Hand-over after visiting a hardware chain

They want a small swivel-base bench vise for home workshops, garages and school benches. Users file, saw, drill and thread small steel parts, and now and then straighten or bend something with a hammer. It sits at the cheap end of the shelf, so cost decides most arguments. Volume is 20,000 a year.

What they need:

- Jaws at least 65 mm wide that open at least 55 mm with full holding strength.
- At least 3.5 kN of grip from a 150 N hand on the handle, anywhere along the jaws.
- A hold on round pipe from 15 to 30 mm outside diameter.
- A swivel of at least 140 degrees, locked and freed by hand without tools. It should stay put when someone files with a 150 N sideways push at the top of the jaws.
- A flat of at least 30 x 30 mm for light hammering, and somewhere to bend strip round a curve.
- Gripping faces that survive steel stock. Buyers complain about scrapping a whole vise because its faces have worn smooth.

What it has to fit:

- It stands at the front edge of a wooden bench, held by four M10 bolts that the user supplies.
- No more than 170 mm across on the bench, and no more than 140 mm high over the jaws.
- No more than 4.5 kg, because it hangs on a shop display and is carried home.

Expect unheated sheds, filings, cutting oil and very little maintenance. A drop of oil or grease now and then is all we can count on.

We have a general machine shop with turning, milling, drilling, broaching, grinding, presswork, welding and assembly. Regular suppliers cover sand, investment and die castings, forgings, cold-headed parts, plastic mouldings, heat treatment, plating, painting and standard hardware.

## Design

**What the hand and the file do to it**

A 150 N hand, 100 mm from the screw's axis, gives 15 N m. That has to become 3.5 kN at the jaws, even with the work in a top corner. The work sits above the screw, so clamping also tries to tip the moving jaw outward. A 150 N push at the jaw tops, 101 mm above the swivel face, tips the vise with 15 N m.

**One flat bar under an open screw**

Something must carry the tipping and stop the jaw turning with the screw. A hollow iron slide round the screw, 40 mm square with 6 mm walls and open below, has about 650 mm² of section. At 195 mm long it weighs 0.9 kg, against 0.4 kg for a steel bar. The extra half kilogram would use up the mass allowance, and the slide needs machining along its length.

A round bar of equal bending strength would be 22 mm across, a third heavier, and would leave the screw to stop the jaw twisting. I choose a 12 x 24 mm cold-drawn C45 flat on edge, with 4 mm corners, in a guide 50 mm long.

The bar goes below the screw, which leaves the space above free for work. The heights stack up as follows: swivel face 26 mm, bar centre 46.5 mm, screw 75 mm, pipe axis 100 mm, jaw top 127 mm.

**Getting 3.5 kN from 15 N m**

The screw is Tr 14 x 3. With greased friction of 0.15, the thread takes 1.47 mm of effective radius and the thrust face 1.31 mm, so the pull is 15 / 2.78 = 5.4 kN. Friction in the guide then takes its share:

- Work at the plates' centre, 45.5 mm above the screw: 5.4 / (1 + 0.3 x 45.5/50) = 4.2 kN.
- Work at the extreme top corner, 52 mm up and 38 mm out: 5.4 / (1 + 0.3 x 90/50) = 3.5 kN.

Tr 16 x 4 would close faster, but its larger radii and steeper lead give about 4.6 kN of pull and only 3.0 kN at that corner. The chosen lead angle of 4.4 degrees is well under the friction angle, so the grip holds when the hand lets go.

The head pushes on the outside of the moving jaw, so clamping stretches the screw and cannot buckle it. The weakest section is the 10 mm retaining groove: 69 MPa of pull and 40 MPa of twist, about 98 MPa combined.

In the corner case the bar sees 180 MPa from tipping and 258 MPa from the side load. Their sum, 438 MPa, overstates any point on a rounded corner, and drawn C45 yields at about 500.

**Joining the bar to the jaw**

Casting the bar into the jaw would save a joint, but molten iron would soften the drawn steel, and every mould would have to hold the bar square. Instead it is bonded into a milled socket 31.5 mm deep, with 0.1 mm of clearance, and seated by an M6 set screw from below.

**Iron where it is hammered, hard steel where it bites**

Base, body and moving jaw are sand castings, the first two in grey iron. Welded steel would need many cut pieces for the flared jaws and the horn. Die-cast aluminium would dent under a hammer. At 20,000 a year, patterns and cores pay.

The moving jaw is dearer ductile iron, because a jaw that snaps can hurt. With off-centre work its socket's mouth sees an estimated 156 MPa, against roughly 155 to 195 for the usual grey grades cast this thick. Ductile iron yields at 250 MPa, 1.6 times that stress.

Milled edges can cut hands, so the last milling pass on each casting must break them by 0.5 mm. That isn't in the model yet, and the drawings must call for it.

The body carries the fixed jaw, a milled flat about 37 x 41 mm, and a tapering horn behind it. It parts on its centre plane, so its sides draft away from there, and one core forms the room behind the nut. The heavy jaw needs its own feeder.

The gripping faces are separate C45 plates, 76 x 13 x 4 mm, serrated and then hardened to 48 HRC. Two M5 screws hold each one, so a worn face can be changed. I take 76 mm as the trade's three-inch size.

Below the plates are opposed toothed vees, set 3 mm back so that the plates close first. Plain iron teeth would wear smooth and couldn't be replaced, so each vee is an insert of the plates' steel and hardness, 32 mm wide and 17.5 mm high, sawn from a milled bar. It sits in a slot milled straight across the jaw. One more plate screw, sunk in the vee, holds it and leaves 21 mm of teeth. The vees hold pipe from 11 mm upward. At 35 mm, a pipe clears the lead screw by 0.5 mm.

**Turning and locking on the bench**

A shouldered pivot screw from below keeps the body captive. One M8 bolt, running in a curved slot at 35 mm radius, locks it. Two opposite slots, each giving only the required 140 degrees, would leave bridges of about 11 mm in the deck, and the user would have two nuts to work.

A 100 N hand at 50 mm on the lock handle gives 5 N m, or about 5 / (0.2 x 0.008) = 3.1 kN of clamp. Toward the lock's own side, the bolt has a 10 mm lever to the flange's edge and holds 31 N m of tipping. The lock nut is tall, so its sliding handle sits 55 mm above the bench.

The base is a hollow drum with four feet reaching 75 mm. Its 11 mm holes lie on a 61 mm radius.

**Small steel parts**

Handles, knobs, pivot screw and lock bolt are cold headed, which wastes little steel at this volume. The lead screw's head is upset, then its thread and grooves are turned. The lock nut is turned from free-cutting bar. The turned and headed parts are zinc or chrome plated, except the riveted spigots and the lead screw's thread, which runs in grease like the thrust washers. The jaw plates and pipe inserts are oiled. The guide bar is thinly painted.

Plate screws, set screw, stop screw and washer, lock washer, two thrust washers and the retaining clip are bought.

**Putting it together**

1. Push the lock bolt up through the base's slot. Fit the fixed jaw's plate and pipe insert, set the body on the base, and drive the pivot screw from below with locking compound.
2. Add the lock washer and nut, pass the lock handle through, and spread its spigot in the collar.
3. Pass the main handle through the screw's head and rivet on its ball.
4. Bond the bar into the moving jaw, tighten its set screw and fit the plate and pipe insert. Pass the screw through with a washer at each end of the bore, and push on the clip.
5. Enter the bar in the body and wind the screw in. Screw the stop's washer to the bar's rear end.

**Check against the brief**

- Jaw width: met, 76 mm.
- Opening: met, 62 mm with the nut filled. At 85.5 mm the screw would leave its thread and the jaw could drop on a foot, so an M6 screw and a 17 mm washer on the bar's rear end stop it at the guide at 75 mm, with 10.5 mm of thread still in the nut. Undoing that screw frees the jaw when faces are changed.
- Grip: met at the plates' centre when greased, 4.2 kN. To be tested at the extreme corner, where the sum gives 3.5 kN with no margin. Missed when dry, at about 3.1 kN in the centre and about 2.5 kN at the corner. A handle long enough for that corner would bring the bar to 438 x 3.5/2.5 = 613 MPa when greased, past its yield, so we ask the buyer whether the grip may rely on grease.
- Pipe, 15 to 30 mm: met, 11 to 35 mm.
- Swivel: met, 160 degrees, locked by hand.
- Holding against filing: met by the sum, still to be tested. The lock rubs on two faces, under the flange and at the bolt's head, which gives about 2 x 0.15 x 3.1 kN x 35 mm = 33 N m. A 150 N push on the moving jaw, fully open at its stop and 127 mm from the pivot, asks for 19.
- Hammering flat and bending: met, about 37 x 41 mm, with a horn 29.5 mm long.
- Renewable faces: met. Plates and pipe inserts are hardened steel and can be unscrewed. The inserts add two pieces, two screws and a milled slot in each jaw.
- M10 bolts and space: met, 150 mm across the feet and 127 mm high.
- Mass: estimated at 4.0 kg against 4.5; to be confirmed by weighing.
- Sheds, filings and little care: not shown. Paint, plating and grease help, but bare faces can rust and the open screw catches filings. Rusting and thread wear between greasings must be tested.
- Low cost: not costed. Castings, machining and bought parts must be priced before release.

Weak spots, accepted unless a test or a further sum is named:

- Play in the guide lets the jaw roll 0.36 degrees each way, about 0.5 mm sideways at its top, and more once the paint wears.
- The pivot has 0.1 mm of end play, so the jaws give slightly if the lock is overpowered.
- The 156 MPa at the moving jaw's socket is only an estimate; this needs a test.
- The screw's sum leaves out bending from the hand's sideways push and the notch effect at the thread root. Both have to be added and set against the steel's yield and fatigue strength before the screw is released.
- Over the bench, the main handle must be centred to turn clear.
- A full hand that winds the jaw out against its stop puts up to 5.4 kN on the retaining clip; this needs a test.

design.py (build123d, millimetres) builds the pieces and their assembly, and ends with product, the parts list, where each made piece names the folder of its shop programs. Its other words: bodies: what moves as one, the first standing still; joins: how the copies of a body hold; joints: a tree, each at 0 in the pose drawn; after: joints that move first; holds_by: the pair that keeps a setting, or hand, or load; stops: copies that meet at the end of a range; loops: pins that close a linkage; order: each copy with the way it comes from, and how far; show: about six seconds of the product at work; stands: false if it is held, hung or bolted down; mounted: what a wall, door or bench holds; set: formed after fitting; edge: stands at a table's edge; yearly: how many are made in a year; spec: the ratings, loads, sizes and flows of such a product.

FILE: design.py
"""Swivel-base bench vise. The origin lies on the bench under the pivot; the jaws open toward -x."""
import math
from functools import cache

from build123d import *


OPENING, BASE_TURN, HANDLE_TILT, HANDLE_SHIFT, TOMMY_TURN = 38, 3, 12, 13, -5

# Castings
DRAFT = 1.5
SLOPE = math.tan(math.radians(DRAFT))
STOCK = 2  # left on faces that are machined

# Heights above the bench
DECK_Z, FLANGE_Z, PAD_Z, BAR_Z, SCREW_Z, SHOULDER_Z, ANVIL_Z, TOP_Z = 26, 32.5, 34.5, 46.5, 75, 95, 97.5, 127

# Jaw plates, countersunk for ISO 7046 M5
JAW_W, PLATE_H, PLATE_T = 76, 13, 4
PLATE_Z = TOP_Z - PLATE_H / 2
PLATE_HOLES = (-27.5, 27.5)
PLATE_HOLE_D, PLATE_SINK_D = 5.5, 10.6
SERRATION_STEP, SERRATION_DEPTH, SERRATIONS = 3, 0.5, 30
M5, M5_PITCH, M5_L, M5_HEAD_D, M5_CONE_D = 5, 0.8, 12, 9.3, 10.4
M5_TAP_DEPTH, M5_DRILL_DEPTH = 10, 13

# Pipe jaws, measured behind the plate's face; crests are milled, so that they lie straight along the pipe
PIPE_W, PIPE_FACE, PIPE_ROOT, PIPE_SWEEP = 21, 2, 28, 5
PIPE_UNDER, PIPE_LIP, PIPE_Z, PIPE_TOP = 91, 93, 100, 111
PIPE_GROOVES = [(7.5, 4.5), (3.5, 5.5), (-7.5, 4.5), (-3.5, 5.5), (0, 7.5)]  # 90 degree vees: height above the pipe's axis, depth
INSERT_W, INSERT_H, INSERT_SEAT = 32, 17.5, 12  # the hardened teeth, screwed into a slot across the jaw
JAW_HOLES = [*((PLATE_T, y, PLATE_Z) for y in PLATE_HOLES), (INSERT_SEAT, 0, PIPE_Z)]  # tapped M5

# Flared jaws in level sections: height; half width; near face, widest place and back, measured behind the plate's face;
# fullness of the near and the back corners (0.63 an ellipse, 1 nearly square). The wings are cut off at the jaw's width.
CROWN = [(115, 50, 1, 10, 31, 0.9, 0.63), (122, 52, 1, 9, 25.5, 0.95, 0.67), (131, 52, 1, 7, 15, 0.95, 0.8)]
FIXED_JAW = [
    (76, 13, 27, 38, 56, 1, 0.8),
    (84, 14.5, 25.5, 36, 54, 1, 0.85),
    (91, 16.5, 22.5, 33, 51, 1, 0.85),
    (97, 19.5, 18, 28, 46.5, 0.9, 0.78),
    (102, 25.5, 11.5, 22, 42, 0.8, 0.68),
    (106, 35, 5.5, 17, 38.5, 0.72, 0.63),
    (109.5, 44, 2, 13, 35.5, 0.78, 0.62),
    *CROWN,
]
MOVING_JAW = [
    (23.5, 3, 16, 32, 46, 1, 1),
    (25, 8.5, 15, 32, 47.5, 1, 1),
    (29, 13.5, 14.5, 32, 49, 1, 1),
    (36, 15.3, 14.5, 33, 51, 1, 1),
    (45, 15.5, 14.5, 33, 53, 1, 1),
    (55, 15.5, 14.5, 33, 54, 1, 1),
    (66, 15.5, 14.5, 32, 55, 1, 0.97),
    (76, 15.5, 14.5, 31, 54, 1, 0.92),
    (85, 15.7, 14.5, 29, 50.5, 1, 0.84),
    (92, 17, 14, 26, 46.5, 0.97, 0.76),
    (98, 21, 11.5, 22, 42.5, 0.85, 0.7),
    (102.5, 27.5, 8, 18.5, 39.5, 0.75, 0.65),
    (105.5, 36, 4.5, 15.5, 37.5, 0.72, 0.62),
    (109, 44, 2, 13, 35, 0.78, 0.61),
    *CROWN,
]

# Body
FACE_X = -52
BODY_FRONT, BODY_REAR, BODY_W = -28, 28, 32
FLANGE_D, PAD_W, NOTCH_W = 90, 27, 10
PAD_FLAT_Y, PAD_FLAT_R = 21.5, 9  # the washer's seat is milled
ANVIL_FRONT, ANVIL_REAR, ANVIL_W, FLARE_Z = -2, 35, 41, 68
HORN_ROOT, HORN_TIP, HORN_Z, HORN_CROWN_R = 22, 64.5, 93, 150
HORN = [(HORN_ROOT, 19), (35, 18.5), (48, 16), (59, 9.5), (HORN_TIP, 0)]  # x, radius
NUT_L, GUIDE_L, ROOM_W = 24, 50, 20
GUIDE_PLAY = 0.15  # 0.1 over the paint on the bar

# Moving jaw, measured behind its plate's face
BOSS_D, BOSS_FRONT, HEAD_SEAT, SEAT_D = 29, 57.5, 56.5, 23
LEG_Z = MOVING_JAW[0][0] + 0.5
BORE_D, CLIP_SEAT, BAR_SEAT = 14.5, 14, 46

# Guide bar, cold drawn C45+C; bonded into the moving jaw at its full section instead of being cast in
BAR_W, BAR_H, BAR_R, BAR_L, BAR_LEAD = 12, 24, 4, 195, 1
SOCKET_PLAY = 0.1  # filled with retaining compound
M6, M6_PITCH, M6_L, M6_POINT, M6_KEY, M6_KEY_DEPTH = 6, 1, 10, 0.6, 3, 3.5  # ISO 4026 set screw
BAR_SCREW_AT = 12  # from the bar's end; it seats the bar the way that clamping loads it
STOP_BORE, STOP_D, STOP_T = 6.4, 17, 3  # washer on the bar's rear end; it meets the guide before the lead screw leaves its nut
STOP_L, STOP_KEY, STOP_HEAD_H, STOP_TAP_DEPTH, STOP_DRILL_DEPTH = 12, 10, 4, 12, 15  # ISO 4017 M6

# Lead screw, held in the jaw by a DIN 6799 clip; its unplated thread and its washers run in grease
SCREW_D, PITCH, THREAD_ANGLE, SCREW_ROOT_D, SCREW_ROOT_W = 14, 3, 30, 10.5, 1.1  # ISO 2904 Tr 14 x 3, the coarsest pitch of a stock tap
NUT_BORE, NUT_MOUTH_D = SCREW_D - PITCH, 15  # tapped in the body
THRUST_BORE, THRUST_D, THRUST_T = 15, 21, 1  # DIN 988 rings under the head and the clip
HEAD_D, HEAD_L, HANDLE_AT = 21, 28, 18
HEAD_EDGE, UNDER_EDGE = 2, 0.5  # radii on headed pieces
SCREW_L, THREAD_L, RELIEF_D, RELIEF_L, TRAVEL = 166, 90, 10.4, 6, 62
CLIP_GROOVE_D, CLIP_GROOVE_W, CLIP_D, CLIP_T, END_PLAY = 10, 1.25, 20, 1.2, 0.3
GROOVE_AT = HEAD_SEAT - CLIP_SEAT + THRUST_T + END_PLAY
JAW_X = FACE_X - OPENING
HEAD_X = JAW_X - HEAD_SEAT

# Sliding handles, each with one end headed and the other riveted on; lengths between the ends
HANDLE_D, HANDLE_L, HANDLE_SPIGOT = 9, 106, 5
BALL_D, BALL_BACK, BALL_L = 14, 4.5, 10
CAP_D, CAP_L, CAP_EDGE = 13, 9, 4
TOMMY_D, TOMMY_L, TOMMY_SPIGOT, TOMMY_HEAD_D, TOMMY_HEAD_L, TOMMY_EDGE = 7, 56, 4, 10.5, 4, 1
COLLAR_D, COLLAR_L, PUNCH_MARK_D = 10, 5.5, 1.5
SPIGOT_PLAY, RIVET_SINK = 0.1, 0.6
HANDLE_PLAY = 0.4

# Base
DRUM_D, DRUM_TAPER = 97.5, 4
FOOT_ROOT, FOOT_REACH, FOOT_H, FOOT_ROOT_W, FOOT_TIP_W = 40, 75, 9.5, 30, 19
BOLT_R, BOLT_HOLE_D, BOLT_SINK_D, BOLT_SEAT_D = 61, 11, 13, 20.5  # ISO 273 clearance for M10 bench bolts
CEILING_Z, HOLLOW_D, HUB_D, HUB_Z, RECESS_D, RECESS_Z = 17.5, 86, 32, 10, 22, 15
SLOT_W, SLOT_ARC, TRACK_W, TRACK_Z = 9, 167, 16, 8  # for the lock bolt's neck and head
RIB_R, RIB_W, RIB_Z = 38, 24, 6.5  # keeps the bolt's head so near the bench that its neck can't drop out of the slot
SWIVEL = 160  # between the slot's ends

# Swivel lock, with an ISO 7093 washer, and pivot
LOCK_R, LOCK_NUT_D, LOCK_NUT_H, LOCK_NUT_EDGE, LOCK_NUT_ROUND, TOMMY_AT = 35, 15, 25.5, 0.6, 1.5, 18.5
WASHER_BORE, WASHER_D, WASHER_T = 8.4, 24, 2
M8, M8_PITCH, M8_TAP_DEPTH, M8_DRILL_DEPTH = 8, 1.25, 12, 16.5
LOCK_BOLT_L, LOCK_THREAD_L, LOCK_HEAD_D, LOCK_HEAD_H, NECK_L = 37, 19, 15, 4, 7
M10, M10_PITCH, PIVOT_L, PIVOT_THREAD_L, PIVOT_D, PIVOT_PLAY = 10, 1.5, 17.5, 16, 13, 0.2
STUB_D, STUB_Z = 20, 16  # a stub under the body gives the pivot's thread its length
PIVOT_LIFT = 0.1  # end play under the pivot's head, which holds down the side away from the lock
PIVOT_HEAD_D, PIVOT_HEAD_H, DRIVER_SLOT_W, DRIVER_SLOT_DEPTH = 20, 5, 2, 2.4
PIVOT_RELIEF_D, PIVOT_RELIEF_L = 10.3, 2.3  # clears the thread's run-out
SHOULDER_L = STUB_Z - HUB_Z + PIVOT_LIFT

UP = (Align.CENTER, Align.CENTER, Align.MIN)
DOWN = (Align.CENTER, Align.CENTER, Align.MAX)


def turned(profile):
    """A solid of revolution about z, from (radius, z) points."""
    with BuildPart() as part:
        with BuildSketch(Plane.XZ):
            Polygon(*profile, align=None)
        revolve(axis=Axis.Z)
    return part.part


def drafted(profile, width, blend=None):
    """A side profile of (x, z) points, drawn out to both sides of the parting plane; blend: (corner, radius)."""
    with BuildPart() as part:
        with BuildSketch() as outline:
            Polygon(*profile, align=None)
            if blend:
                fillet(outline.vertices().sort_by_distance(blend[0])[0], blend[1])
        extrude(amount=width / 2, taper=DRAFT)
        mirror(about=Plane.XY)
    return Plane.XZ * part.part


def slab(x0, x1, z0, z1, width):
    return drafted([(x0, z0), (x1, z0), (x1, z1), (x0, z1)], width)


def cap(d, length, radius):
    """A cold-headed end on z = 0."""
    with BuildPart() as end:
        Cylinder(d / 2, length, align=UP)
        fillet(end.edges().sort_by(Axis.Z)[-1], radius)
        fillet(end.edges().sort_by(Axis.Z)[0], UNDER_EDGE)
    return end.part


def boss(d, root, end):
    """A cast boss along z, its end a flat cone for draft."""
    return turned([(0, root), (d / 2, root), (d / 2, end - math.copysign(0.7, end - root)), (0, end)])


def tapped_hole(d, pitch, thread, depth):
    """A blind tapped hole along +z, with the drill's point."""
    core = round(d - pitch, 1) / 2
    return turned([(0, 0), (d / 2, 0), (d / 2, thread), (core, thread), (core, depth), (0, depth + 0.6 * core)])


def thread_turn():
    """One right-hand turn of the lead screw's groove, about z."""
    root, mouth = SCREW_ROOT_D / 2, SCREW_D / 2 + 0.5
    mouth_w = SCREW_ROOT_W + 2 * (mouth - root) * math.tan(math.radians(THREAD_ANGLE / 2))
    with BuildPart() as turn:
        with BuildSketch(Plane.XZ):
            Polygon((root, -SCREW_ROOT_W / 2), (mouth, -mouth_w / 2), (mouth, mouth_w / 2), (root, SCREW_ROOT_W / 2), align=None)
        sweep(path=Helix(PITCH, PITCH, root, mode=Mode.PRIVATE), is_frenet=True)
    return turn.part


def quarter(start, corner, end, full):
    start, corner, end = Vector(start), Vector(corner), Vector(end)
    pulls = (0, 0.85 * full**2, full)
    return Bezier(*[start + (corner - start) * k for k in pulls], *[end + (corner - end) * k for k in pulls[::-1]])


def flared_jaw(rows):
    """A jaw as cast, with the plate's face at x = 0."""
    sections = []
    for z, half, near, widest, back, full_near, full_back in rows:
        with BuildLine() as outline:
            for y in (half, -half):
                quarter((near, 0, z), (near + half * SLOPE, y, z), (widest, y, z), full_near)
                quarter((widest, y, z), (back - half * SLOPE, y, z), (back, 0, z), full_back)
        sections.append(Face(outline.wire()))
    with BuildPart() as jaw:
        loft(sections)
        add(slab(-JAW_W, JAW_W, rows[0][0] + 0.5, TOP_Z + STOCK + 0.5, JAW_W), mode=Mode.INTERSECT)
    return jaw.part


def pipe_jaw(wall=None):
    """As cast. wall: how far behind the plate's face lies the wall that its underside sweeps down into."""
    face = [(PIPE_ROOT, PIPE_TOP), (PIPE_FACE, PIPE_TOP), (PIPE_FACE, PIPE_LIP)]
    if wall is None:
        return drafted([*face, (PIPE_ROOT, PIPE_UNDER)], PIPE_W)
    root, foot = (wall, PIPE_UNDER), PIPE_UNDER - 2 * PIPE_SWEEP
    return drafted([*face, root, (wall + 1, foot), (PIPE_ROOT, foot)], PIPE_W, (root, PIPE_SWEEP))


def jaw_cuts():
    """What is machined off a jaw: its top, the plate's rebate, the pipe insert's slot and three tapped holes."""
    with BuildPart() as cut:
        with Locations((0, 0, TOP_Z)):
            Box(JAW_W, 2 * JAW_W, PLATE_H, align=UP)
            Box(2 * PLATE_T, 2 * JAW_W, 2 * PLATE_H)
        with Locations((0, 0, PIPE_Z)):
            Box(2 * INSERT_SEAT, 2 * JAW_W, INSERT_H)
        with Locations(*[Plane.YZ * Pos(y, z, x) for x, y, z in JAW_HOLES]):
            add(tapped_hole(M5, M5_PITCH, M5_TAP_DEPTH, M5_DRILL_DEPTH))
    return cut.part


@cache
def base_casting():
    rim = DRUM_D / 2
    with BuildPart() as foot:
        with BuildSketch(Plane.XY.offset(-STOCK)) as plan:
            Polygon((FOOT_ROOT, -FOOT_ROOT_W / 2), (FOOT_REACH, -FOOT_TIP_W / 2), (FOOT_REACH, FOOT_TIP_W / 2), (FOOT_ROOT, FOOT_ROOT_W / 2), align=None)
            fillet(plan.vertices().group_by(Axis.X)[-1], 5)
        extrude(amount=DECK_Z + STOCK, taper=DRUM_TAPER)
        with BuildSketch(Plane.XZ) as ramp:  # each foot sweeps up the drum
            Polygon((FOOT_ROOT, DECK_Z + 2), (rim + 8, FOOT_H), (FOOT_REACH, FOOT_H), (FOOT_REACH, DECK_Z + 2), align=None)
            fillet(ramp.vertices().sort_by_distance((rim + 8, FOOT_H))[0], 6)
        extrude(amount=FOOT_ROOT_W, both=True, mode=Mode.SUBTRACT)
        fillet([e for e in foot.edges(Select.LAST) if e.center().X > FOOT_ROOT + 3 and (abs(e.center().Y) > 1 or e.center().X > BOLT_R)], 2)
    with BuildPart() as base:
        with BuildSketch(Plane.XY.offset(-STOCK)):
            Circle(rim)
        extrude(amount=DECK_Z + 2 * STOCK, taper=DRUM_TAPER)
        with PolarLocations(0, 4):
            add(foot.part)
        fillet([e for e in base.edges(Select.NEW) if e.center().Z > 1], 2.5)
    return base.part


def base_core():
    # the hollow under the deck, round the hub that carries the pivot and the rib that carries the lock bolt
    with BuildPart() as core:
        with BuildSketch(Plane.XZ):
            Polygon((0, -STOCK), (HOLLOW_D / 2 + 0.7, -STOCK), (HOLLOW_D / 2, CEILING_Z), (HUB_D / 2 + 2, CEILING_Z), (HUB_D / 2, HUB_Z - STOCK), (0, HUB_Z - STOCK), align=None)
        revolve(axis=Axis.Z)
        with BuildSketch(Plane.XY.offset(RIB_Z)):
            SlotArc(CenterArc((0, 0), RIB_R, -90 - SLOT_ARC / 2, SLOT_ARC), RIB_W)
        extrude(amount=DECK_Z, taper=-DRAFT, mode=Mode.SUBTRACT)
        ceiling = core.edges().group_by(Axis.Z)[-1]
        fillet(ceiling + [e for e in core.edges(Select.NEW) if e not in ceiling], 2)
        with BuildSketch():  # the slot as cast
            SlotArc(CenterArc((0, 0), LOCK_R, -90 - SLOT_ARC / 2, SLOT_ARC), SLOT_W - 3)
        extrude(amount=DECK_Z + STOCK)
    return core.part


def make_base():
    with BuildPart() as base:
        add(base_casting())
        add(base_core(), mode=Mode.SUBTRACT)
        Cylinder(2 * FOOT_REACH, DECK_Z, align=UP, mode=Mode.INTERSECT)
        Cylinder(HUB_D / 2 + 2, HUB_Z, align=UP, mode=Mode.SUBTRACT)
        Hole((PIVOT_D + PIVOT_PLAY) / 2)
        with Locations((0, 0, RECESS_Z)):
            Cylinder(RECESS_D / 2, DECK_Z, align=UP, mode=Mode.SUBTRACT)
        for width, height in ((TRACK_W, TRACK_Z), (SLOT_W, DECK_Z)):  # the lock bolt's track and slot
            with BuildSketch():
                SlotArc(CenterArc((0, 0), LOCK_R, -90 - SLOT_ARC / 2, SLOT_ARC), width)
            extrude(amount=height, mode=Mode.SUBTRACT)
        with Locations((0, 0, FOOT_H)), PolarLocations(BOLT_R, 4):
            Cylinder(BOLT_SEAT_D / 2, DECK_Z, align=UP, mode=Mode.SUBTRACT)
            CounterSinkHole(BOLT_HOLE_D / 2, BOLT_SINK_D / 2, counter_sink_angle=90)
    return base.part


@cache
def body_casting():
    front, rear, side, top = BODY_FRONT, BODY_REAR, BODY_W / 2, ANVIL_Z + STOCK
    with BuildPart() as horn:
        with BuildSketch(Plane.XZ):
            with BuildLine():
                curve = Spline([(x, HORN_Z + r) for x, r in HORN], tangents=[(1, 0), (0, -1)])
                Polyline(curve @ 1, (HORN_ROOT, HORN_Z), curve @ 0)
            make_face()
        revolve(axis=Axis((0, 0, HORN_Z), (1, 0, 0)))
        with Locations(Plane.YZ * Pos(0, SHOULDER_Z + 0.5 - HORN_CROWN_R)):
            Cylinder(HORN_CROWN_R, 3 * HORN_TIP, mode=Mode.INTERSECT)
        fillet([e for e in horn.edges(Select.NEW) if e.center().X > HORN_ROOT + 1], 1.5)
    with BuildPart() as flange:
        add(slab(-FLANGE_D, FLANGE_D, DECK_Z - STOCK - 1, FLANGE_Z + 0.5, FLANGE_D + 2))
        add(slab(-PAD_W / 2, PAD_W / 2, DECK_Z, PAD_Z + STOCK + 0.8, FLANGE_D + 2))
        fillet([e for e in flange.edges(Select.NEW) if abs(e.center().Y) < FLANGE_D / 2], 2)
        Cylinder(FLANGE_D / 2, TOP_Z, align=UP, mode=Mode.INTERSECT)
        fillet([e for e in flange.edges(Select.NEW) if FLANGE_Z - 2 < e.center().Z < FLANGE_Z + 1 and abs(e.center().X) > PAD_W / 2 + 1], 1)
        with BuildSketch(), PolarLocations(LOCK_R, 2, start_angle=90):  # a notch on each side; the lock bolt stands in the near one
            Circle(NOTCH_W / 2)
            Polygon((0, -NOTCH_W / 2), (12, -NOTCH_W / 2 - 0.5), (12, NOTCH_W / 2 + 0.5), (0, NOTCH_W / 2), align=None)
        extrude(amount=TOP_Z, mode=Mode.SUBTRACT)
    with BuildPart() as body:
        knee = (rear, FLARE_Z + 4)
        outline = [(front, DECK_Z), (rear, DECK_Z), knee, (ANVIL_REAR, SHOULDER_Z - 10), (ANVIL_REAR, top), (ANVIL_FRONT, top), (ANVIL_FRONT, SHOULDER_Z), (front, SHOULDER_Z)]
        add(drafted(outline, ANVIL_W, (knee, 20)))
        with BuildPart(mode=Mode.PRIVATE) as cheek:  # the sides flare out under the anvil only
            with BuildSketch(Plane.YZ):
                with BuildLine():
                    flare = TangentArc((side, FLARE_Z), (ANVIL_W / 2, SHOULDER_Z), tangent=(0, 1))
                    Polyline(flare @ 1, (ANVIL_W, SHOULDER_Z), (ANVIL_W, 0), (side, 0), flare @ 0)
                make_face()
            extrude(amount=HORN_TIP, both=True)
            with BuildSketch():
                Polygon((FACE_X, side), (ANVIL_FRONT - 2, side), (ANVIL_FRONT + 1, ANVIL_W / 2 + 1), (FACE_X, ANVIL_W), align=None)
            extrude(amount=TOP_Z, dir=(0, 0, 1))
            mirror(about=Plane.XZ)
        add(cheek.part, mode=Mode.SUBTRACT)
        fillet(body.edges().filter_by(Axis.Z).filter_by(lambda e: abs(e.center().Y) > 1 and e.center().X < front + 1), 2.5)
        fillet([e for e in body.edges() if abs(e.center().Y) > side - 1 and e.center().X > rear - 1 and FLANGE_Z < e.center().Z < SHOULDER_Z - 10], 2)
        add(flange.part)
        fillet([e for e in body.edges(Select.NEW) if e.center().Z > FLANGE_Z - 1], 2)
        add(boss(STUB_D + 2 * STOCK, DECK_Z, STUB_Z - STOCK))
        fillet(body.edges(Select.NEW), 2)
        add(horn.part)
        with Locations((FACE_X, 0, 0)):
            add(flared_jaw(FIXED_JAW))
            fillet([e for e in body.edges(Select.NEW) if e.center().Z < SHOULDER_Z - 1], 4)
            add(pipe_jaw(front - FACE_X - 0.5))
    return body.part


def body_core(front_print=0, rear_print=0):
    # the room behind the nut, open at the rear, and the guide as cast
    front = BODY_FRONT
    with BuildPart() as core:
        with BuildSketch(Plane.YZ.offset(front + GUIDE_L)) as mouth:
            Polygon((0, FLANGE_Z - 0.5), (ROOM_W / 2, FLANGE_Z), (ROOM_W / 2, SCREW_Z), (-ROOM_W / 2, SCREW_Z), (-ROOM_W / 2, FLANGE_Z), align=None)
            fillet(mouth.vertices().group_by(Axis.Y)[1], 4)
        extrude(amount=HORN_TIP + rear_print - front - GUIDE_L)
        with BuildSketch(Plane.YZ.offset(front + NUT_L)), Locations((0, SCREW_Z)):
            Circle(ROOM_W / 2)
        extrude(amount=HORN_TIP + rear_print - front - NUT_L)
        fillet(core.edges().sort_by(Axis.X)[0], 2)
        with Locations(Plane.YZ * Pos(0, SCREW_Z, front + NUT_L)):  # chamfers the nut's rear mouth
            Cone(NUT_MOUTH_D / 2 - 3, NUT_MOUTH_D / 2, 3, align=DOWN)
        with BuildSketch(Plane.YZ.offset(front - front_print)), Locations((0, BAR_Z)):
            SlotOverall(BAR_H - 3, BAR_W - 3, rotation=90)
        extrude(amount=front_print + GUIDE_L)
    return core.part

def make_body():
    front = BODY_FRONT
    with BuildPart() as body:
        add(body_casting())
        add(body_core(), mode=Mode.SUBTRACT)
        split(bisect_by=Plane.XY.offset(DECK_Z))
        with Locations((0, 0, STUB_Z)):
            Cylinder(STUB_D / 2, DECK_Z - STUB_Z, align=UP)
        with Locations(((ANVIL_FRONT + ANVIL_REAR) / 2, 0, ANVIL_Z)):
            Box(ANVIL_REAR - ANVIL_FRONT + 1, 2 * ANVIL_W, 2 * STOCK, align=UP, mode=Mode.SUBTRACT)
        with BuildSketch(Plane.XY.offset(PAD_Z)), Locations((0, -PAD_FLAT_Y)):
            RectangleRounded(PAD_W + 1, FLANGE_D / 2, PAD_FLAT_R, align=(Align.CENTER, Align.MAX))
        extrude(amount=2 * STOCK, mode=Mode.SUBTRACT)
        with Locations((FACE_X, 0, 0)):
            add(jaw_cuts(), mode=Mode.SUBTRACT)
        with BuildSketch(Plane.YZ.offset(front - 1)):
            with Locations((0, SCREW_Z)):
                Circle(SCREW_D / 2)  # tapped for the lead screw
            with Locations((0, BAR_Z)):
                RectangleRounded(BAR_W + GUIDE_PLAY, BAR_H + GUIDE_PLAY, BAR_R)
        extrude(amount=GUIDE_L + 2, mode=Mode.SUBTRACT)
        with Locations(Plane.YZ * Pos(0, SCREW_Z, front - 1)):
            Cone(NUT_MOUTH_D / 2 + 1, NUT_BORE / 2 - 1, (NUT_MOUTH_D - NUT_BORE) / 2 + 2, align=UP, mode=Mode.SUBTRACT)
        Cylinder(M10 / 2, BAR_Z, align=UP, mode=Mode.SUBTRACT)  # tapped for the pivot screw, through the stub
        Cylinder(PIVOT_RELIEF_D / 2, STUB_Z + PIVOT_RELIEF_L, align=UP, mode=Mode.SUBTRACT)
    return body.part

@cache
def moving_jaw_casting():
    with BuildPart() as jaw:
        add(flared_jaw(MOVING_JAW))
        with Locations(Plane.YZ * Pos(0, SCREW_Z)):
            add(boss(BOSS_D, BAR_SEAT - 10, BOSS_FRONT + STOCK))
            fillet(jaw.edges(Select.NEW), 6)
            add(boss(SEAT_D, CLIP_SEAT + 10, CLIP_SEAT - STOCK))
        add(pipe_jaw())
        fillet([e for e in jaw.edges(Select.NEW) if e.center().X > 2 * PLATE_T], 2)
    return jaw.part


def make_moving_jaw():
    with BuildPart() as jaw:
        add(moving_jaw_casting())
        add(jaw_cuts(), mode=Mode.SUBTRACT)
        split(bisect_by=Plane.YZ.offset(BOSS_FRONT), keep=Keep.BOTTOM)
        with Locations(Plane.YZ * Pos(0, SCREW_Z)):
            Hole(BORE_D / 2)
            Cylinder(SEAT_D / 2 + 1, CLIP_SEAT, align=UP, mode=Mode.SUBTRACT)
            with Locations((0, 0, HEAD_SEAT - THRUST_T)):
                Cylinder(SEAT_D / 2, 2 * STOCK, align=UP, mode=Mode.SUBTRACT)
        with BuildSketch(Plane.YZ), Locations((0, BAR_Z)):  # the bar's socket, tapped from below for its set screw
            RectangleRounded(BAR_W + SOCKET_PLAY, BAR_H + SOCKET_PLAY, BAR_R)
        extrude(amount=BAR_SEAT, mode=Mode.SUBTRACT)
        with Locations((BAR_SEAT - BAR_SCREW_AT, 0, 0)):
            Cylinder(M6 / 2, BAR_Z, align=UP, mode=Mode.SUBTRACT)
    return jaw.part


def make_guide_bar():
    with BuildPart() as bar:
        with BuildSketch(Plane.YZ):
            RectangleRounded(BAR_W, BAR_H, BAR_R)
        extrude(amount=BAR_L)
        chamfer(bar.edges().group_by(Axis.X)[-1], BAR_LEAD)
        with Locations(Pos(BAR_L, 0, 0) * Rot(0, -90, 0)):  # for the stop screw
            add(tapped_hole(M6, M6_PITCH, STOP_TAP_DEPTH, STOP_DRILL_DEPTH), mode=Mode.SUBTRACT)
    return bar.part


def make_bar_screw():
    with BuildPart() as screw:
        Cylinder(M6 / 2, M6_L, align=DOWN)
        chamfer(screw.edges().sort_by(Axis.Z)[0], M6_POINT)
        with BuildSketch():
            RegularPolygon(M6_KEY / 2, 6, major_radius=False)
        extrude(amount=-M6_KEY_DEPTH, mode=Mode.SUBTRACT)
    return screw.part


def make_stop_screw():
    with BuildPart() as screw:
        Cylinder(M6 / 2, STOP_L, align=DOWN)
        with BuildSketch():
            RegularPolygon(STOP_KEY / 2, 6, major_radius=False)
        extrude(amount=STOP_HEAD_H)
    return screw.part


def make_jaw_plate():
    """The serrated face lies on z = 0."""
    with BuildPart() as grooves:
        with BuildSketch(Plane.XZ), GridLocations(SERRATION_STEP / math.sqrt(2), 0, SERRATIONS, 1):
            Rectangle(SERRATION_DEPTH * math.sqrt(2), SERRATION_DEPTH * math.sqrt(2), rotation=45)
        extrude(amount=JAW_W / 2, both=True)
    with BuildPart() as plate:
        Box(JAW_W, PLATE_H, PLATE_T, align=DOWN)
        for angle in (45, -45):
            add(grooves.part, rotation=(0, 0, angle), mode=Mode.SUBTRACT)
        with Locations(*[(x, 0) for x in PLATE_HOLES]):
            CounterSinkHole(PLATE_HOLE_D / 2, PLATE_SINK_D / 2, counter_sink_angle=90)
    return plate.part


def make_pipe_insert():
    """The jaw plate's face lies on z = 0, and the pipe along x."""
    hole, sink = PLATE_HOLE_D / 2, PLATE_SINK_D / 2
    with BuildPart() as insert:
        with Locations((0, 0, -PIPE_FACE)):
            Box(INSERT_W, INSERT_H, INSERT_SEAT - PIPE_FACE, align=DOWN)
        with BuildSketch(Plane.YZ):
            for height, depth in PIPE_GROOVES:
                Polygon((height - depth, 0), (height, -depth), (height + depth, 0), align=None)
        extrude(amount=INSERT_W, both=True, mode=Mode.SUBTRACT)
        with Locations((0, 0, PLATE_T - INSERT_SEAT)):  # the screw's head lies below the vee's root
            add(turned([(0, -2 * PLATE_T), (hole, -2 * PLATE_T), (hole, hole - sink), (sink, 0), (sink, INSERT_SEAT), (0, INSERT_SEAT)]), mode=Mode.SUBTRACT)
    return insert.part


def make_lead_screw():
    """The head's thrust face lies on z = 0, and the shank points to +z."""
    turn = thread_turn()
    with BuildPart() as screw:
        with Locations(Rot(180, 0, 0)):
            add(cap(HEAD_D, HEAD_L, HEAD_EDGE))
        Cylinder(SCREW_D / 2, SCREW_L, align=UP)
        chamfer(screw.edges().sort_by(Axis.Z)[-1], PITCH / 2)
        with BuildSketch(Plane.XZ):
            with Locations((CLIP_GROOVE_D / 2, GROOVE_AT)):
                Rectangle(SCREW_D, CLIP_GROOVE_W, align=Align.MIN)
            with Locations((RELIEF_D / 2, SCREW_L - THREAD_L - RELIEF_L)):  # thread relief
                Rectangle(SCREW_D, RELIEF_L, align=Align.MIN)
        revolve(axis=Axis.Z, mode=Mode.SUBTRACT)
        for k in range(math.ceil(THREAD_L / PITCH) + 1):
            with Locations((0, 0, SCREW_L - (k + 0.5) * PITCH)):
                add(turn, mode=Mode.SUBTRACT, clean=False)
        with Locations(Plane.YZ * Pos(0, -HANDLE_AT)):
            Hole((HANDLE_D + HANDLE_PLAY) / 2)
    return screw.part


def rivet(d, length):
    """A spigot that hangs from z = 0, its end spread into a countersink."""
    return turned([(0, 0), (d / 2, 0), (d / 2, RIVET_SINK - length), (d / 2 + RIVET_SINK, -length), (0, -length)])


def make_handle():
    """The cap is headed from the wire; the ball is riveted on once the rod is through the screw."""
    with BuildPart() as handle:
        Cylinder(HANDLE_D / 2, HANDLE_L)
        with Locations((0, 0, HANDLE_L / 2)):
            add(cap(CAP_D, CAP_L, CAP_EDGE))
        with Locations((0, 0, -HANDLE_L / 2)):
            add(rivet(HANDLE_SPIGOT, BALL_L))
    return handle.part


def make_handle_ball():
    """Its riveted face lies on z = 0."""
    with BuildPart() as ball:
        with Locations((0, 0, BALL_BACK - BALL_L)):
            Sphere(BALL_D / 2)
        Cylinder(BALL_D, BALL_L, align=DOWN, mode=Mode.INTERSECT)
        CounterSinkHole((HANDLE_SPIGOT + SPIGOT_PLAY) / 2, HANDLE_SPIGOT / 2 + RIVET_SINK, counter_sink_angle=90)
    return ball.part


def make_lock_handle():
    """The head is made with the rod; its other end is spread in the collar with a centre punch."""
    with BuildPart() as handle:
        Cylinder(TOMMY_D / 2, TOMMY_L)
        with Locations((0, 0, TOMMY_L / 2)):
            add(cap(TOMMY_HEAD_D, TOMMY_HEAD_L, TOMMY_EDGE))
        with Locations((0, 0, -TOMMY_L / 2)):
            add(rivet(TOMMY_SPIGOT, COLLAR_L))
        with Locations((0, 0, -TOMMY_L / 2 - COLLAR_L)):
            Cone(PUNCH_MARK_D / 2, 0, PUNCH_MARK_D / 2, align=UP, mode=Mode.SUBTRACT)
    return handle.part


def make_lock_collar():
    """Its riveted face lies on z = 0."""
    with BuildPart() as collar:
        with Locations((0, 0, -COLLAR_L)):
            add(cap(COLLAR_D, COLLAR_L, TOMMY_EDGE))
        CounterSinkHole((TOMMY_SPIGOT + SPIGOT_PLAY) / 2, TOMMY_SPIGOT / 2 + RIVET_SINK, counter_sink_angle=90)
    return collar.part


def make_lock_nut():
    with BuildPart() as nut:
        Cylinder(LOCK_NUT_D / 2, LOCK_NUT_H, align=UP)
        chamfer(nut.edges().sort_by(Axis.Z)[0], LOCK_NUT_EDGE)
        fillet(nut.edges().sort_by(Axis.Z)[-1], LOCK_NUT_ROUND)
        add(tapped_hole(M8, M8_PITCH, M8_TAP_DEPTH, M8_DRILL_DEPTH), mode=Mode.SUBTRACT)
        with Locations(Plane.YZ * Pos(0, TOMMY_AT)):
            Hole((TOMMY_D + HANDLE_PLAY) / 2)
    return nut.part


def rolled_shank(d, pitch, length, thread):
    """A shank along +z whose end carries a rolled thread; the rest stays at the pitch diameter."""
    plain = (d - 0.65 * pitch) / 2
    return turned([(0, 0), (plain, 0), (plain, length - thread), (d / 2, length - thread), (d / 2, length), (0, length)])


def make_lock_bolt():
    # its square neck runs in the base's slot, which keeps it from turning
    with BuildPart() as bolt:
        Cylinder(LOCK_HEAD_D / 2, LOCK_HEAD_H, align=DOWN)
        fillet(bolt.edges().sort_by(Axis.Z)[0], HEAD_EDGE)
        Box(M8, M8, NECK_L, align=UP)
        add(rolled_shank(M8, M8_PITCH, LOCK_BOLT_L, LOCK_THREAD_L))
    return bolt.part


def make_pivot_screw():
    # tightens on its shoulder, at z = 0, and leaves the body free to turn
    with BuildPart() as screw:
        with Locations((0, 0, -SHOULDER_L)):
            Cylinder(PIVOT_HEAD_D / 2, PIVOT_HEAD_H, align=DOWN)
        fillet(screw.edges().sort_by(Axis.Z)[0], HEAD_EDGE)
        Cylinder(PIVOT_D / 2, SHOULDER_L, align=DOWN)
        add(rolled_shank(M10, M10_PITCH, PIVOT_L, PIVOT_THREAD_L))
        with Locations((0, 0, -SHOULDER_L - PIVOT_HEAD_H)):
            Box(2 * PIVOT_HEAD_D, DRIVER_SLOT_W, DRIVER_SLOT_DEPTH, align=UP, mode=Mode.SUBTRACT)
    return screw.part


def make_plate_screw():
    land, neck = (M5_CONE_D - M5_HEAD_D) / 2, (M5_CONE_D - M5) / 2
    with BuildPart() as screw:
        add(turned([(0, 0), (M5_HEAD_D / 2, 0), (M5_HEAD_D / 2, -land), (M5 / 2, -neck), (M5 / 2, -M5_L), (0, -M5_L)]))
        for plane in (Plane.XZ, Plane.YZ):  # cross recess
            with BuildSketch(plane):
                Polygon((-2.6, 0), (-0.9, -3), (0.9, -3), (2.6, 0), align=None)
            extrude(amount=0.5, both=True, mode=Mode.SUBTRACT)
    return screw.part


def washer(bore, d, thickness):
    with BuildPart() as ring:
        Cylinder(d / 2, thickness, align=UP)
        Hole(bore / 2)
    return ring.part


def make_lock_washer():
    return washer(WASHER_BORE, WASHER_D, WASHER_T)


def make_thrust_washer():
    return washer(THRUST_BORE, THRUST_D, THRUST_T)


def make_stop_washer():
    return washer(STOP_BORE, STOP_D, STOP_T)


def make_clip():
    # its three lugs are drawn as one plain bore
    with BuildPart() as clip:
        Cylinder(CLIP_D / 2, CLIP_T, align=UP)
        Hole(CLIP_GROOVE_D / 2)
        with BuildSketch():
            Polygon((0, -4.2), (5, -4.2), (CLIP_D / 2, -7), (CLIP_D / 2, 7), (5, 4.2), (0, 4.2), align=None)
        extrude(amount=CLIP_T, mode=Mode.SUBTRACT)
    return clip.part


NUT_Z = PAD_Z + WASHER_T
TOMMY_SHIFT = (TOMMY_L - LOCK_NUT_D) / 2 - 0.5
FIXED_FACE = Plane((FACE_X, 0, PLATE_Z), x_dir=(0, 1, 0), z_dir=(-1, 0, 0)).location
MOVING_FACE = Plane((JAW_X, 0, PLATE_Z), x_dir=(0, 1, 0), z_dir=(1, 0, 0)).location
FIXED_PIPE = Plane((FACE_X, 0, PIPE_Z), x_dir=(0, 1, 0), z_dir=(-1, 0, 0)).location
MOVING_PIPE = Plane((JAW_X, 0, PIPE_Z), x_dir=(0, 1, 0), z_dir=(1, 0, 0)).location
M5_SEATS = [
    *(face * Pos(x, 0, 0) for face in (FIXED_FACE, MOVING_FACE) for x in PLATE_HOLES),
    *(face * Pos(0, 0, PLATE_T - INSERT_SEAT) for face in (FIXED_PIPE, MOVING_PIPE)),
]
BAR_END_X = JAW_X - BAR_SEAT + BAR_L
BAR_END = Pos(BAR_END_X, 0, BAR_Z) * Rot(0, 90, 0)
SCREW_AXIS = Pos(HEAD_X, 0, SCREW_Z) * Rot(HANDLE_TILT, 0, 0) * Plane.YZ.location
LOCK_AXIS = Pos(0, -LOCK_R, NUT_Z) * Rot(0, 0, TOMMY_TURN)
HANDLE_AXIS = SCREW_AXIS * Pos(HANDLE_SHIFT, 0, -HANDLE_AT) * Rot(0, 90, 0)
TOMMY_AXIS = LOCK_AXIS * Pos(TOMMY_SHIFT, 0, TOMMY_AT) * Rot(0, 90, 0)

if __name__ == "__main__":
    plate, insert, plate_screw, sunk = make_jaw_plate(), make_pipe_insert(), make_plate_screw(), (PLATE_SINK_D - M5_CONE_D) / 2
    assembly = Compound(children=[
        Rot(0, 0, BASE_TURN) * make_base(),  # Base-1
        Pos() * make_body(),  # Body-1
        Pos(JAW_X, 0, 0) * Rot(0, 0, 180) * make_moving_jaw(),  # Moving jaw-1
        Pos(JAW_X - BAR_SEAT, 0, BAR_Z) * make_guide_bar(),  # Guide bar-1
        Pos(JAW_X - BAR_SEAT + BAR_SCREW_AT, 0, BAR_Z - BAR_H / 2 - M6_L) * Rot(180, 0, 0) * make_bar_screw(),  # Bar screw-1
        BAR_END * make_stop_washer(),  # Stop washer-1
        BAR_END * Pos(0, 0, STOP_T) * make_stop_screw(),  # Stop screw-1
        *[face * plate for face in (FIXED_FACE, MOVING_FACE)],  # Jaw plate
        *[seat * Pos(0, 0, -sunk) * plate_screw for seat in M5_SEATS],  # Plate screw
        *[face * insert for face in (FIXED_PIPE, MOVING_PIPE)],  # Pipe insert
        SCREW_AXIS * make_lead_screw(),  # Lead screw-1
        SCREW_AXIS * Pos(0, 0, GROOVE_AT) * Rot(0, 0, 180) * make_clip(),  # Retaining clip-1
        *[SCREW_AXIS * Pos(0, 0, z) * make_thrust_washer() for z in (0, HEAD_SEAT - CLIP_SEAT)],  # Thrust washer
        HANDLE_AXIS * make_handle(),  # Handle-1
        HANDLE_AXIS * Pos(0, 0, -HANDLE_L / 2 - BALL_L) * Rot(180, 0, 0) * make_handle_ball(),  # Handle ball-1
        Pos(0, 0, STUB_Z) * make_pivot_screw(),  # Pivot screw-1
        Pos(0, -LOCK_R, TRACK_Z) * make_lock_bolt(),  # Lock bolt-1
        Pos(0, -LOCK_R, PAD_Z) * make_lock_washer(),  # Lock washer-1
        LOCK_AXIS * make_lock_nut(),  # Lock nut-1
        TOMMY_AXIS * make_lock_handle(),  # Lock handle-1
        TOMMY_AXIS * Pos(0, 0, -TOMMY_L / 2 - COLLAR_L) * Rot(180, 0, 0) * make_lock_collar(),  # Lock collar-1
    ])

RED = "#d8281c paint"  # anvil, jaw tops, threads and running faces are masked and stay bare
IRON = "cast iron"
CLOSED, OUT = OPENING, BODY_FRONT + GUIDE_L - BAR_END_X  # the screw fills its nut over the rated TRAVEL; the bar's washer meets the guide at OUT
HANDLE_ROOM = (HANDLE_L - HEAD_D) / 2
HANDLE_WAY = [0, math.cos(math.radians(HANDLE_TILT)), math.sin(math.radians(HANDLE_TILT))]
TOMMY_WAY = [math.cos(math.radians(TOMMY_TURN)), math.sin(math.radians(TOMMY_TURN)), 0]
LOCK_SWING = 212.6  # until its handle meets the guide bar; to take the nut off, the handle is slid through at each half turn
TOMMY_ENDS = [-2 * TOMMY_SHIFT - 0.5, 0.5]


def thread(male, d, pitch, start, end):
    return {"male": male, "d": d, "pitch": pitch, "from": start, "to": end}


def plate_threads(face):
    return [thread(False, M5, M5_PITCH, [face + x, y, z], [face + x + M5_TAP_DEPTH, y, z]) for x, y, z in JAW_HOLES]


product = {
    "name": "Swivel-base bench vise, 76 mm",
    "yearly": 20000,
    "pieces": {
        "Base": {"folder": "base", "material": IRON, "finish": RED},
        "Body": {"folder": "body", "material": IRON, "finish": RED, "threads": [
            thread(False, M10, M10_PITCH, [0, 0, STUB_Z + PIVOT_RELIEF_L], [0, 0, BAR_Z - BAR_H / 2]),
            thread(False, SCREW_D, PITCH, [BODY_FRONT, 0, SCREW_Z], [BODY_FRONT + NUT_L, 0, SCREW_Z]),
            *plate_threads(FACE_X)]},
        "Moving jaw": {"folder": "moving_jaw", "material": "ductile cast iron EN-GJS-400-15", "finish": RED, "threads": [
            thread(False, M6, M6_PITCH, [BAR_SEAT - BAR_SCREW_AT, 0, LEG_Z], [BAR_SEAT - BAR_SCREW_AT, 0, BAR_Z - BAR_H / 2]),
            *plate_threads(0)]},
        "Guide bar": {"folder": "guide_bar", "material": "steel C45", "finish": RED, "threads": [
            thread(False, M6, M6_PITCH, [BAR_L, 0, 0], [BAR_L - STOP_TAP_DEPTH, 0, 0])]},
        "Jaw plate": {"folder": "jaw_plate", "material": "steel C45", "finish": "steel"},
        "Pipe insert": {"folder": "pipe_insert", "material": "steel C45", "finish": "steel"},
        "Lead screw": {"folder": "lead_screw", "material": "steel C45", "finish": "chrome", "threads": [
            thread(True, SCREW_D, PITCH, [0, 0, SCREW_L - THREAD_L], [0, 0, SCREW_L])]},
        "Handle": {"folder": "handle", "material": "bolt steel 23MnB4", "finish": "chrome", "set": True},
        "Handle ball": {"folder": "handle_ball", "material": "cold-heading steel C10C", "finish": "chrome"},
        "Pivot screw": {"folder": "pivot_screw", "material": "cold-heading steel C10C", "finish": "zinc steel", "threads": [
            thread(True, M10, M10_PITCH, [0, 0, PIVOT_L - PIVOT_THREAD_L], [0, 0, PIVOT_L])]},
        "Lock bolt": {"folder": "lock_bolt", "material": "bolt steel 23MnB4", "finish": "zinc steel", "threads": [
            thread(True, M8, M8_PITCH, [0, 0, LOCK_BOLT_L - LOCK_THREAD_L], [0, 0, LOCK_BOLT_L])]},
        "Lock nut": {"folder": "lock_nut", "material": "free-cutting steel 11SMnPb30", "finish": "zinc steel", "threads": [
            thread(False, M8, M8_PITCH, [0, 0, 0], [0, 0, M8_TAP_DEPTH])]},
        "Lock handle": {"folder": "lock_handle", "material": "bolt steel 23MnB4", "finish": "zinc steel", "set": True},
        "Lock collar": {"folder": "lock_collar", "material": "cold-heading steel C10C", "finish": "zinc steel"},
        "Plate screw": {"bought": "countersunk screw ISO 7046 M5 x 12, cross recess, with locking patch", "material": "steel", "finish": "zinc steel", "grams": 2, "threads": [
            thread(True, M5, M5_PITCH, [0, 0, (M5 - M5_CONE_D) / 2], [0, 0, -M5_L])]},
        "Lock washer": {"bought": "large or penny washer ISO7093 M8, 24 x 2, zinc steel", "material": "mild steel", "finish": "zinc steel", "grams": 6.2},
        "Bar screw": {"bought": "ISO4026 M6x10"},
        "Stop washer": {"bought": "thick washer DIN 7349 M6, 17 x 3, zinc steel", "material": "mild steel", "finish": "zinc steel", "grams": 4.6},
        "Stop screw": {"bought": "hexagon screw ISO 4017 M6 x 12, with locking patch", "material": "steel", "finish": "zinc steel", "grams": 4.7, "threads": [
            thread(True, M6, M6_PITCH, [0, 0, 0], [0, 0, -STOP_L])]},
        "Thrust washer": {"bought": "shim ring 15 x 21 x 1, steel, DIN 988", "material": "steel strip, cold rolled", "finish": "steel", "grams": 1.3},
        "Retaining clip": {"bought": "DIN6799 10"},
    },
    "bodies": {
        "base": ["Base-1"],
        "body": ["Body-1", "Jaw plate-1", "Plate screw-1", "Plate screw-2", "Pipe insert-1", "Plate screw-5", "Pivot screw-1", "Lock bolt-1", "Lock washer-1"],
        "jaw": ["Moving jaw-1", "Guide bar-1", "Bar screw-1", "Jaw plate-2", "Plate screw-3", "Plate screw-4", "Pipe insert-2", "Plate screw-6",
                "Thrust washer-1", "Thrust washer-2", "Stop washer-1", "Stop screw-1"],
        "screw": ["Lead screw-1", "Retaining clip-1"],
        "handle": ["Handle-1", "Handle ball-1"],
        "lock nut": ["Lock nut-1"],
        "lock handle": ["Lock handle-1", "Lock collar-1"],
    },

    "joins": [
        ["Guide bar-1", "Moving jaw-1", "glue"],  # retaining compound in a slip fit, backed by the set screw
        ["Handle-1", "Handle ball-1", "stake"],
        ["Lock handle-1", "Lock collar-1", "stake"],
        ["Pivot screw-1", "Body-1", "glue"],  # thread-locking compound, so that swivelling can't undo it
    ],
    "joints": [
        {"name": "swivel", "type": "hinge", "on": "base", "moves": "body", "at": [0, 0, DECK_Z], "axis": [0, 0, 1],
         "range": [BASE_TURN - SWIVEL / 2, BASE_TURN + SWIVEL / 2], "after": {"lock handle": TOMMY_ENDS[0], "lock": 90}, "holds_by": ["Body-1", "Base-1"]},
        {"name": "lock", "type": "screw", "on": "body", "moves": "lock nut", "at": [0, -LOCK_R, NUT_Z], "axis": [0, 0, 1],
         "pitch": M8_PITCH, "range": [0, LOCK_SWING], "after": {"lock handle": TOMMY_ENDS[0]}},
        {"name": "lock handle", "type": "slide", "on": "lock nut", "moves": "lock handle", "at": [0, -LOCK_R, NUT_Z + TOMMY_AT], "axis": TOMMY_WAY,
         "range": TOMMY_ENDS, "holds_by": "hand"},
        {"name": "jaw", "type": "slide", "on": "body", "moves": "jaw", "at": [BODY_FRONT, 0, BAR_Z], "axis": [1, 0, 0],
         "range": [OUT, CLOSED]},
        {"name": "screw", "type": "screw", "on": "body", "moves": "screw", "at": [BODY_FRONT, 0, SCREW_Z], "axis": [1, 0, 0],
         "pitch": PITCH, "range": [OUT * 360 / PITCH, CLOSED * 360 / PITCH]},
        {"name": "handle", "type": "slide", "on": "screw", "moves": "handle", "at": [HEAD_X - HANDLE_AT, 0, SCREW_Z], "axis": HANDLE_WAY,
         "range": [-HANDLE_ROOM - HANDLE_SHIFT, HANDLE_ROOM - HANDLE_SHIFT], "holds_by": "posed"},
    ],
    "loops": [{"between": ["screw", "jaw"], "at": [HEAD_X, 0, SCREW_Z], "axis": [1, 0, 0]}],
    "stops": [
        {"joint": "jaw", "at": CLOSED, "between": ["Jaw plate-2", "Jaw plate-1"]},
        {"joint": "jaw", "at": OUT, "between": ["Stop washer-1", "Body-1"]},
        {"joint": "lock", "at": LOCK_SWING, "between": ["Lock collar-1", "Guide bar-1"]},
        *[{"joint": "swivel", "at": BASE_TURN + end * SWIVEL / 2, "between": ["Lock bolt-1", "Base-1"]} for end in (-1, 1)],
    ],
    "order": [
        {"put": ["Base-1"]},
        {"put": ["Lock bolt-1"], "from": [0, 0, -1], "travel": 50},
        {"group": "body", "steps": [
            {"put": ["Body-1"]},
            {"put": ["Jaw plate-1"], "from": [-1, 0, 0], "travel": 20},
            {"put": ["Plate screw-1", "Plate screw-2"], "from": [-1, 0, 0], "travel": 20},
            {"put": ["Pipe insert-1"], "from": [-1, 0, 0], "travel": 20},
            {"put": ["Plate screw-5"], "from": [-1, 0, 0], "travel": 30}]},
        {"put": ["@body"], "from": [0, 0, 1], "travel": 35},
        {"put": ["Pivot screw-1"], "from": [0, 0, -1], "travel": 40},
        {"put": ["Lock washer-1"], "from": [0, 0, 1], "travel": 15},
        {"put": ["Lock nut-1"], "from": [0, 0, 1], "travel": 12},
        {"put": ["Lock handle-1"], "from": TOMMY_WAY, "travel": 30},
        {"put": ["Lock collar-1"], "from": [-v for v in TOMMY_WAY], "travel": 10},
        {"group": "screw", "steps": [
            {"put": ["Lead screw-1"]},
            {"put": ["Handle-1"], "from": HANDLE_WAY, "travel": 80},
            {"put": ["Handle ball-1"], "from": [-v for v in HANDLE_WAY], "travel": 15},
            {"put": ["Thrust washer-1"], "from": [1, 0, 0], "travel": 170}]},
        {"group": "jaw", "steps": [
            {"put": ["Moving jaw-1"]},
            {"put": ["Guide bar-1"], "from": [1, 0, 0], "travel": 50},
            {"put": ["Bar screw-1"], "from": [0, 0, -1], "travel": 15},
            {"put": ["Jaw plate-2"], "from": [1, 0, 0], "travel": 20},
            {"put": ["Plate screw-3", "Plate screw-4"], "from": [1, 0, 0], "travel": 20},
            {"put": ["Pipe insert-2"], "from": [1, 0, 0], "travel": 20},
            {"put": ["Plate screw-6"], "from": [1, 0, 0], "travel": 30},
            {"put": ["@screw"], "from": [-1, 0, 0], "travel": 170},
            {"put": ["Thrust washer-2"], "from": [1, 0, 0], "travel": 130},
            {"put": ["Retaining clip-1"], "from": HANDLE_WAY, "travel": 30}]},
        {"put": ["@jaw"], "from": [-1, 0, 0], "travel": 110},
        {"put": ["Stop washer-1"], "from": [1, 0, 0], "travel": 20},
        {"put": ["Stop screw-1"], "from": [1, 0, 0], "travel": 20},
    ],
    "show": [
        {"move": {"screw": CLOSED * 360 / PITCH}, "seconds": 2.5},
        {"move": {"screw": 0}, "seconds": 1.5},
        {"move": {"lock handle": TOMMY_ENDS[0]}, "seconds": 0.4},
        {"move": {"lock": 90}, "seconds": 0.4},
        {"move": {"swivel": 40}, "seconds": 1},
        {"move": {"lock": 0}, "seconds": 0.4},
    ],
    "stands": False,
    "mounted": ["Base-1"],  # by four bench bolts, which aren't supplied
    "edge": [-1, 0, FOOT_REACH + 5],  # the handle swings past the bench's edge
    "spec": {
        "size": [None, None, TOP_Z],
        "grams": 4000,
        "work": [{"drive": "screw", "by": "arm", "out": "jaw", "travel": TRAVEL, "newtons": 3500}],
        "loads": [{"joint": "screw", "newton_metres": 15}],
    },
}
